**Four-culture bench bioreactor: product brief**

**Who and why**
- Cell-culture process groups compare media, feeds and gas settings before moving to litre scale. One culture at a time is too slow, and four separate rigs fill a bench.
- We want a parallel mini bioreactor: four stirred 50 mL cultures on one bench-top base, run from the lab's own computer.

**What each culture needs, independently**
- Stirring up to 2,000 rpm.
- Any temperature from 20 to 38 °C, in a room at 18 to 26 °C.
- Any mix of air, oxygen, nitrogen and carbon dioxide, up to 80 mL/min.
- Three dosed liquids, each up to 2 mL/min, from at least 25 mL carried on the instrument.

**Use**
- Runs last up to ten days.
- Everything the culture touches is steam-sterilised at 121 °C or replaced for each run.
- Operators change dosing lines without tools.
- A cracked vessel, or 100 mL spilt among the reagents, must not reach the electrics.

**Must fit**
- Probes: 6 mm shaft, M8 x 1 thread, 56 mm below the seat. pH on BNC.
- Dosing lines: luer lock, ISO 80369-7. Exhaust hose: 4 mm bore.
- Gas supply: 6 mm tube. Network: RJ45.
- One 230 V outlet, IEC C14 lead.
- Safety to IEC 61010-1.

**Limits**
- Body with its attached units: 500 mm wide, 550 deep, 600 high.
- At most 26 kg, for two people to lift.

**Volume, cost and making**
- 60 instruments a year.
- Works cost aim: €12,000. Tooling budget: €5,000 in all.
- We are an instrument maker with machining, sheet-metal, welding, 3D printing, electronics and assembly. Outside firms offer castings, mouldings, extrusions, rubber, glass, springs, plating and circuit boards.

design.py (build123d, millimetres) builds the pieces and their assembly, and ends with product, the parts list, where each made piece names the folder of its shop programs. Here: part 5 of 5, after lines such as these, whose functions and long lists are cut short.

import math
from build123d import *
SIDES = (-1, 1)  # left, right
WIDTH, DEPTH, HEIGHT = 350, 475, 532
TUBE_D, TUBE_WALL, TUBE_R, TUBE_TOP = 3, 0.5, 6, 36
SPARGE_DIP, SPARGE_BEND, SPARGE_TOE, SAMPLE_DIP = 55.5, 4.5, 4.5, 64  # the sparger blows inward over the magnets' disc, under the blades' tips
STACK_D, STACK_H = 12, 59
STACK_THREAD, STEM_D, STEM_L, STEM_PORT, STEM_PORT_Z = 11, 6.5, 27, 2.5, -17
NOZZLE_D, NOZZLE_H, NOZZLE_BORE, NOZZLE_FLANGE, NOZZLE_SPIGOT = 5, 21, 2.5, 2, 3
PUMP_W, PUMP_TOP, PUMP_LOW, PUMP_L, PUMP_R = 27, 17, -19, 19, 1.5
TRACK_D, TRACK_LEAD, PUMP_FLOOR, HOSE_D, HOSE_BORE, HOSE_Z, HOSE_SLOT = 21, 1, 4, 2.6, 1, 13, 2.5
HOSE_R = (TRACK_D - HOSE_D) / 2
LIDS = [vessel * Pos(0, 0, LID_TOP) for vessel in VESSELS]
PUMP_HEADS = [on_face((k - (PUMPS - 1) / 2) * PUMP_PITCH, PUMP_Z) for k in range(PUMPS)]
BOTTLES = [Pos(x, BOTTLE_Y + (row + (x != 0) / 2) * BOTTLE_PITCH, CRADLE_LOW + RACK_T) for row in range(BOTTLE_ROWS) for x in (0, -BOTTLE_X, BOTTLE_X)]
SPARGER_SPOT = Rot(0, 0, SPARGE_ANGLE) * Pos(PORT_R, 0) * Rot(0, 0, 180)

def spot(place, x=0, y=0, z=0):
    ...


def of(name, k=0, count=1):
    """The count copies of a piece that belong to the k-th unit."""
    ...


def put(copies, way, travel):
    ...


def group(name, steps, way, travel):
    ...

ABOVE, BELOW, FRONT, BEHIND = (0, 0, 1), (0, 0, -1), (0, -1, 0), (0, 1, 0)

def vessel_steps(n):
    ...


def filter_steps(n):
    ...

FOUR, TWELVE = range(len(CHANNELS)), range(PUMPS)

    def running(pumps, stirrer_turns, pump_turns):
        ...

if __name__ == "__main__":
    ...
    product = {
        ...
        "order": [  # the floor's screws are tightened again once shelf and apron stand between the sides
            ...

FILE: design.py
            put(["Board cover-1"], BEHIND, 20), put(of("Board cover screw", 0, 6), BEHIND, 12), put(of("Probe quiver", 0, 2), ABOVE, 130),
            *[step for n in FOUR for step in vessel_steps(n) + filter_steps(n)],
            put(["Bay liner-1"], FRONT, 220), *group("rack", [put(["Rack top-1"], ABOVE, 10), put(["Rack cradle-1"], BELOW, 10)], ABOVE, 40),
            *[put(of("Bottle", n) + of("Bottle cap", n), ABOVE, 40) for n in range(len(BOTTLES))]],
        "show": [{"light": True, "seconds": 0.5}, *[{"move": running(k, 6 * k, 2), "seconds": 2, "steady": True} for k in (1, 2, 3)]],
        "spec": {"grams": 22000,
                 "size": [440, 482, HEIGHT], "volts": 230, "watts": 380,
                 # Gas from the sparger's top through the vessel to the exhaust nozzle, then the way in and the way out alone; liquid through a pump's hose.
                 "flows": [{"of": "air", "bar": 0.2, "bore": 1.8, "in": spot(LIDS[0] * SPARGER_SPOT, 0, 0, TUBE_TOP - 1), "out": spot(LIDS[0], 0, 0, STACK_H + NOZZLE_H - 1)},
                           {"of": "air", "bar": 0.2, "bore": 1.8, "in": spot(LIDS[0] * SPARGER_SPOT, 0, 0, TUBE_TOP - 1), "out": spot(LIDS[0] * SPARGER_SPOT, SPARGE_BEND + SPARGE_TOE - 1, 0, -SPARGE_DIP)},
                           {"of": "air", "bar": 0.2, "bore": 1.8, "in": spot(LIDS[0], 0, 0.5 - STEM_D / 2, STEM_PORT_Z), "out": spot(LIDS[0], 0, 0, STACK_H + NOZZLE_H - 1)},
                           {"of": "water", "bar": 1, "bore": 0.8, **{end: spot(PUMP_HEADS[0], s * HOSE_R, PUMP_LOW - 5, HOSE_Z) for end, s in zip(("in", "out"), SIDES)}}]},
    }
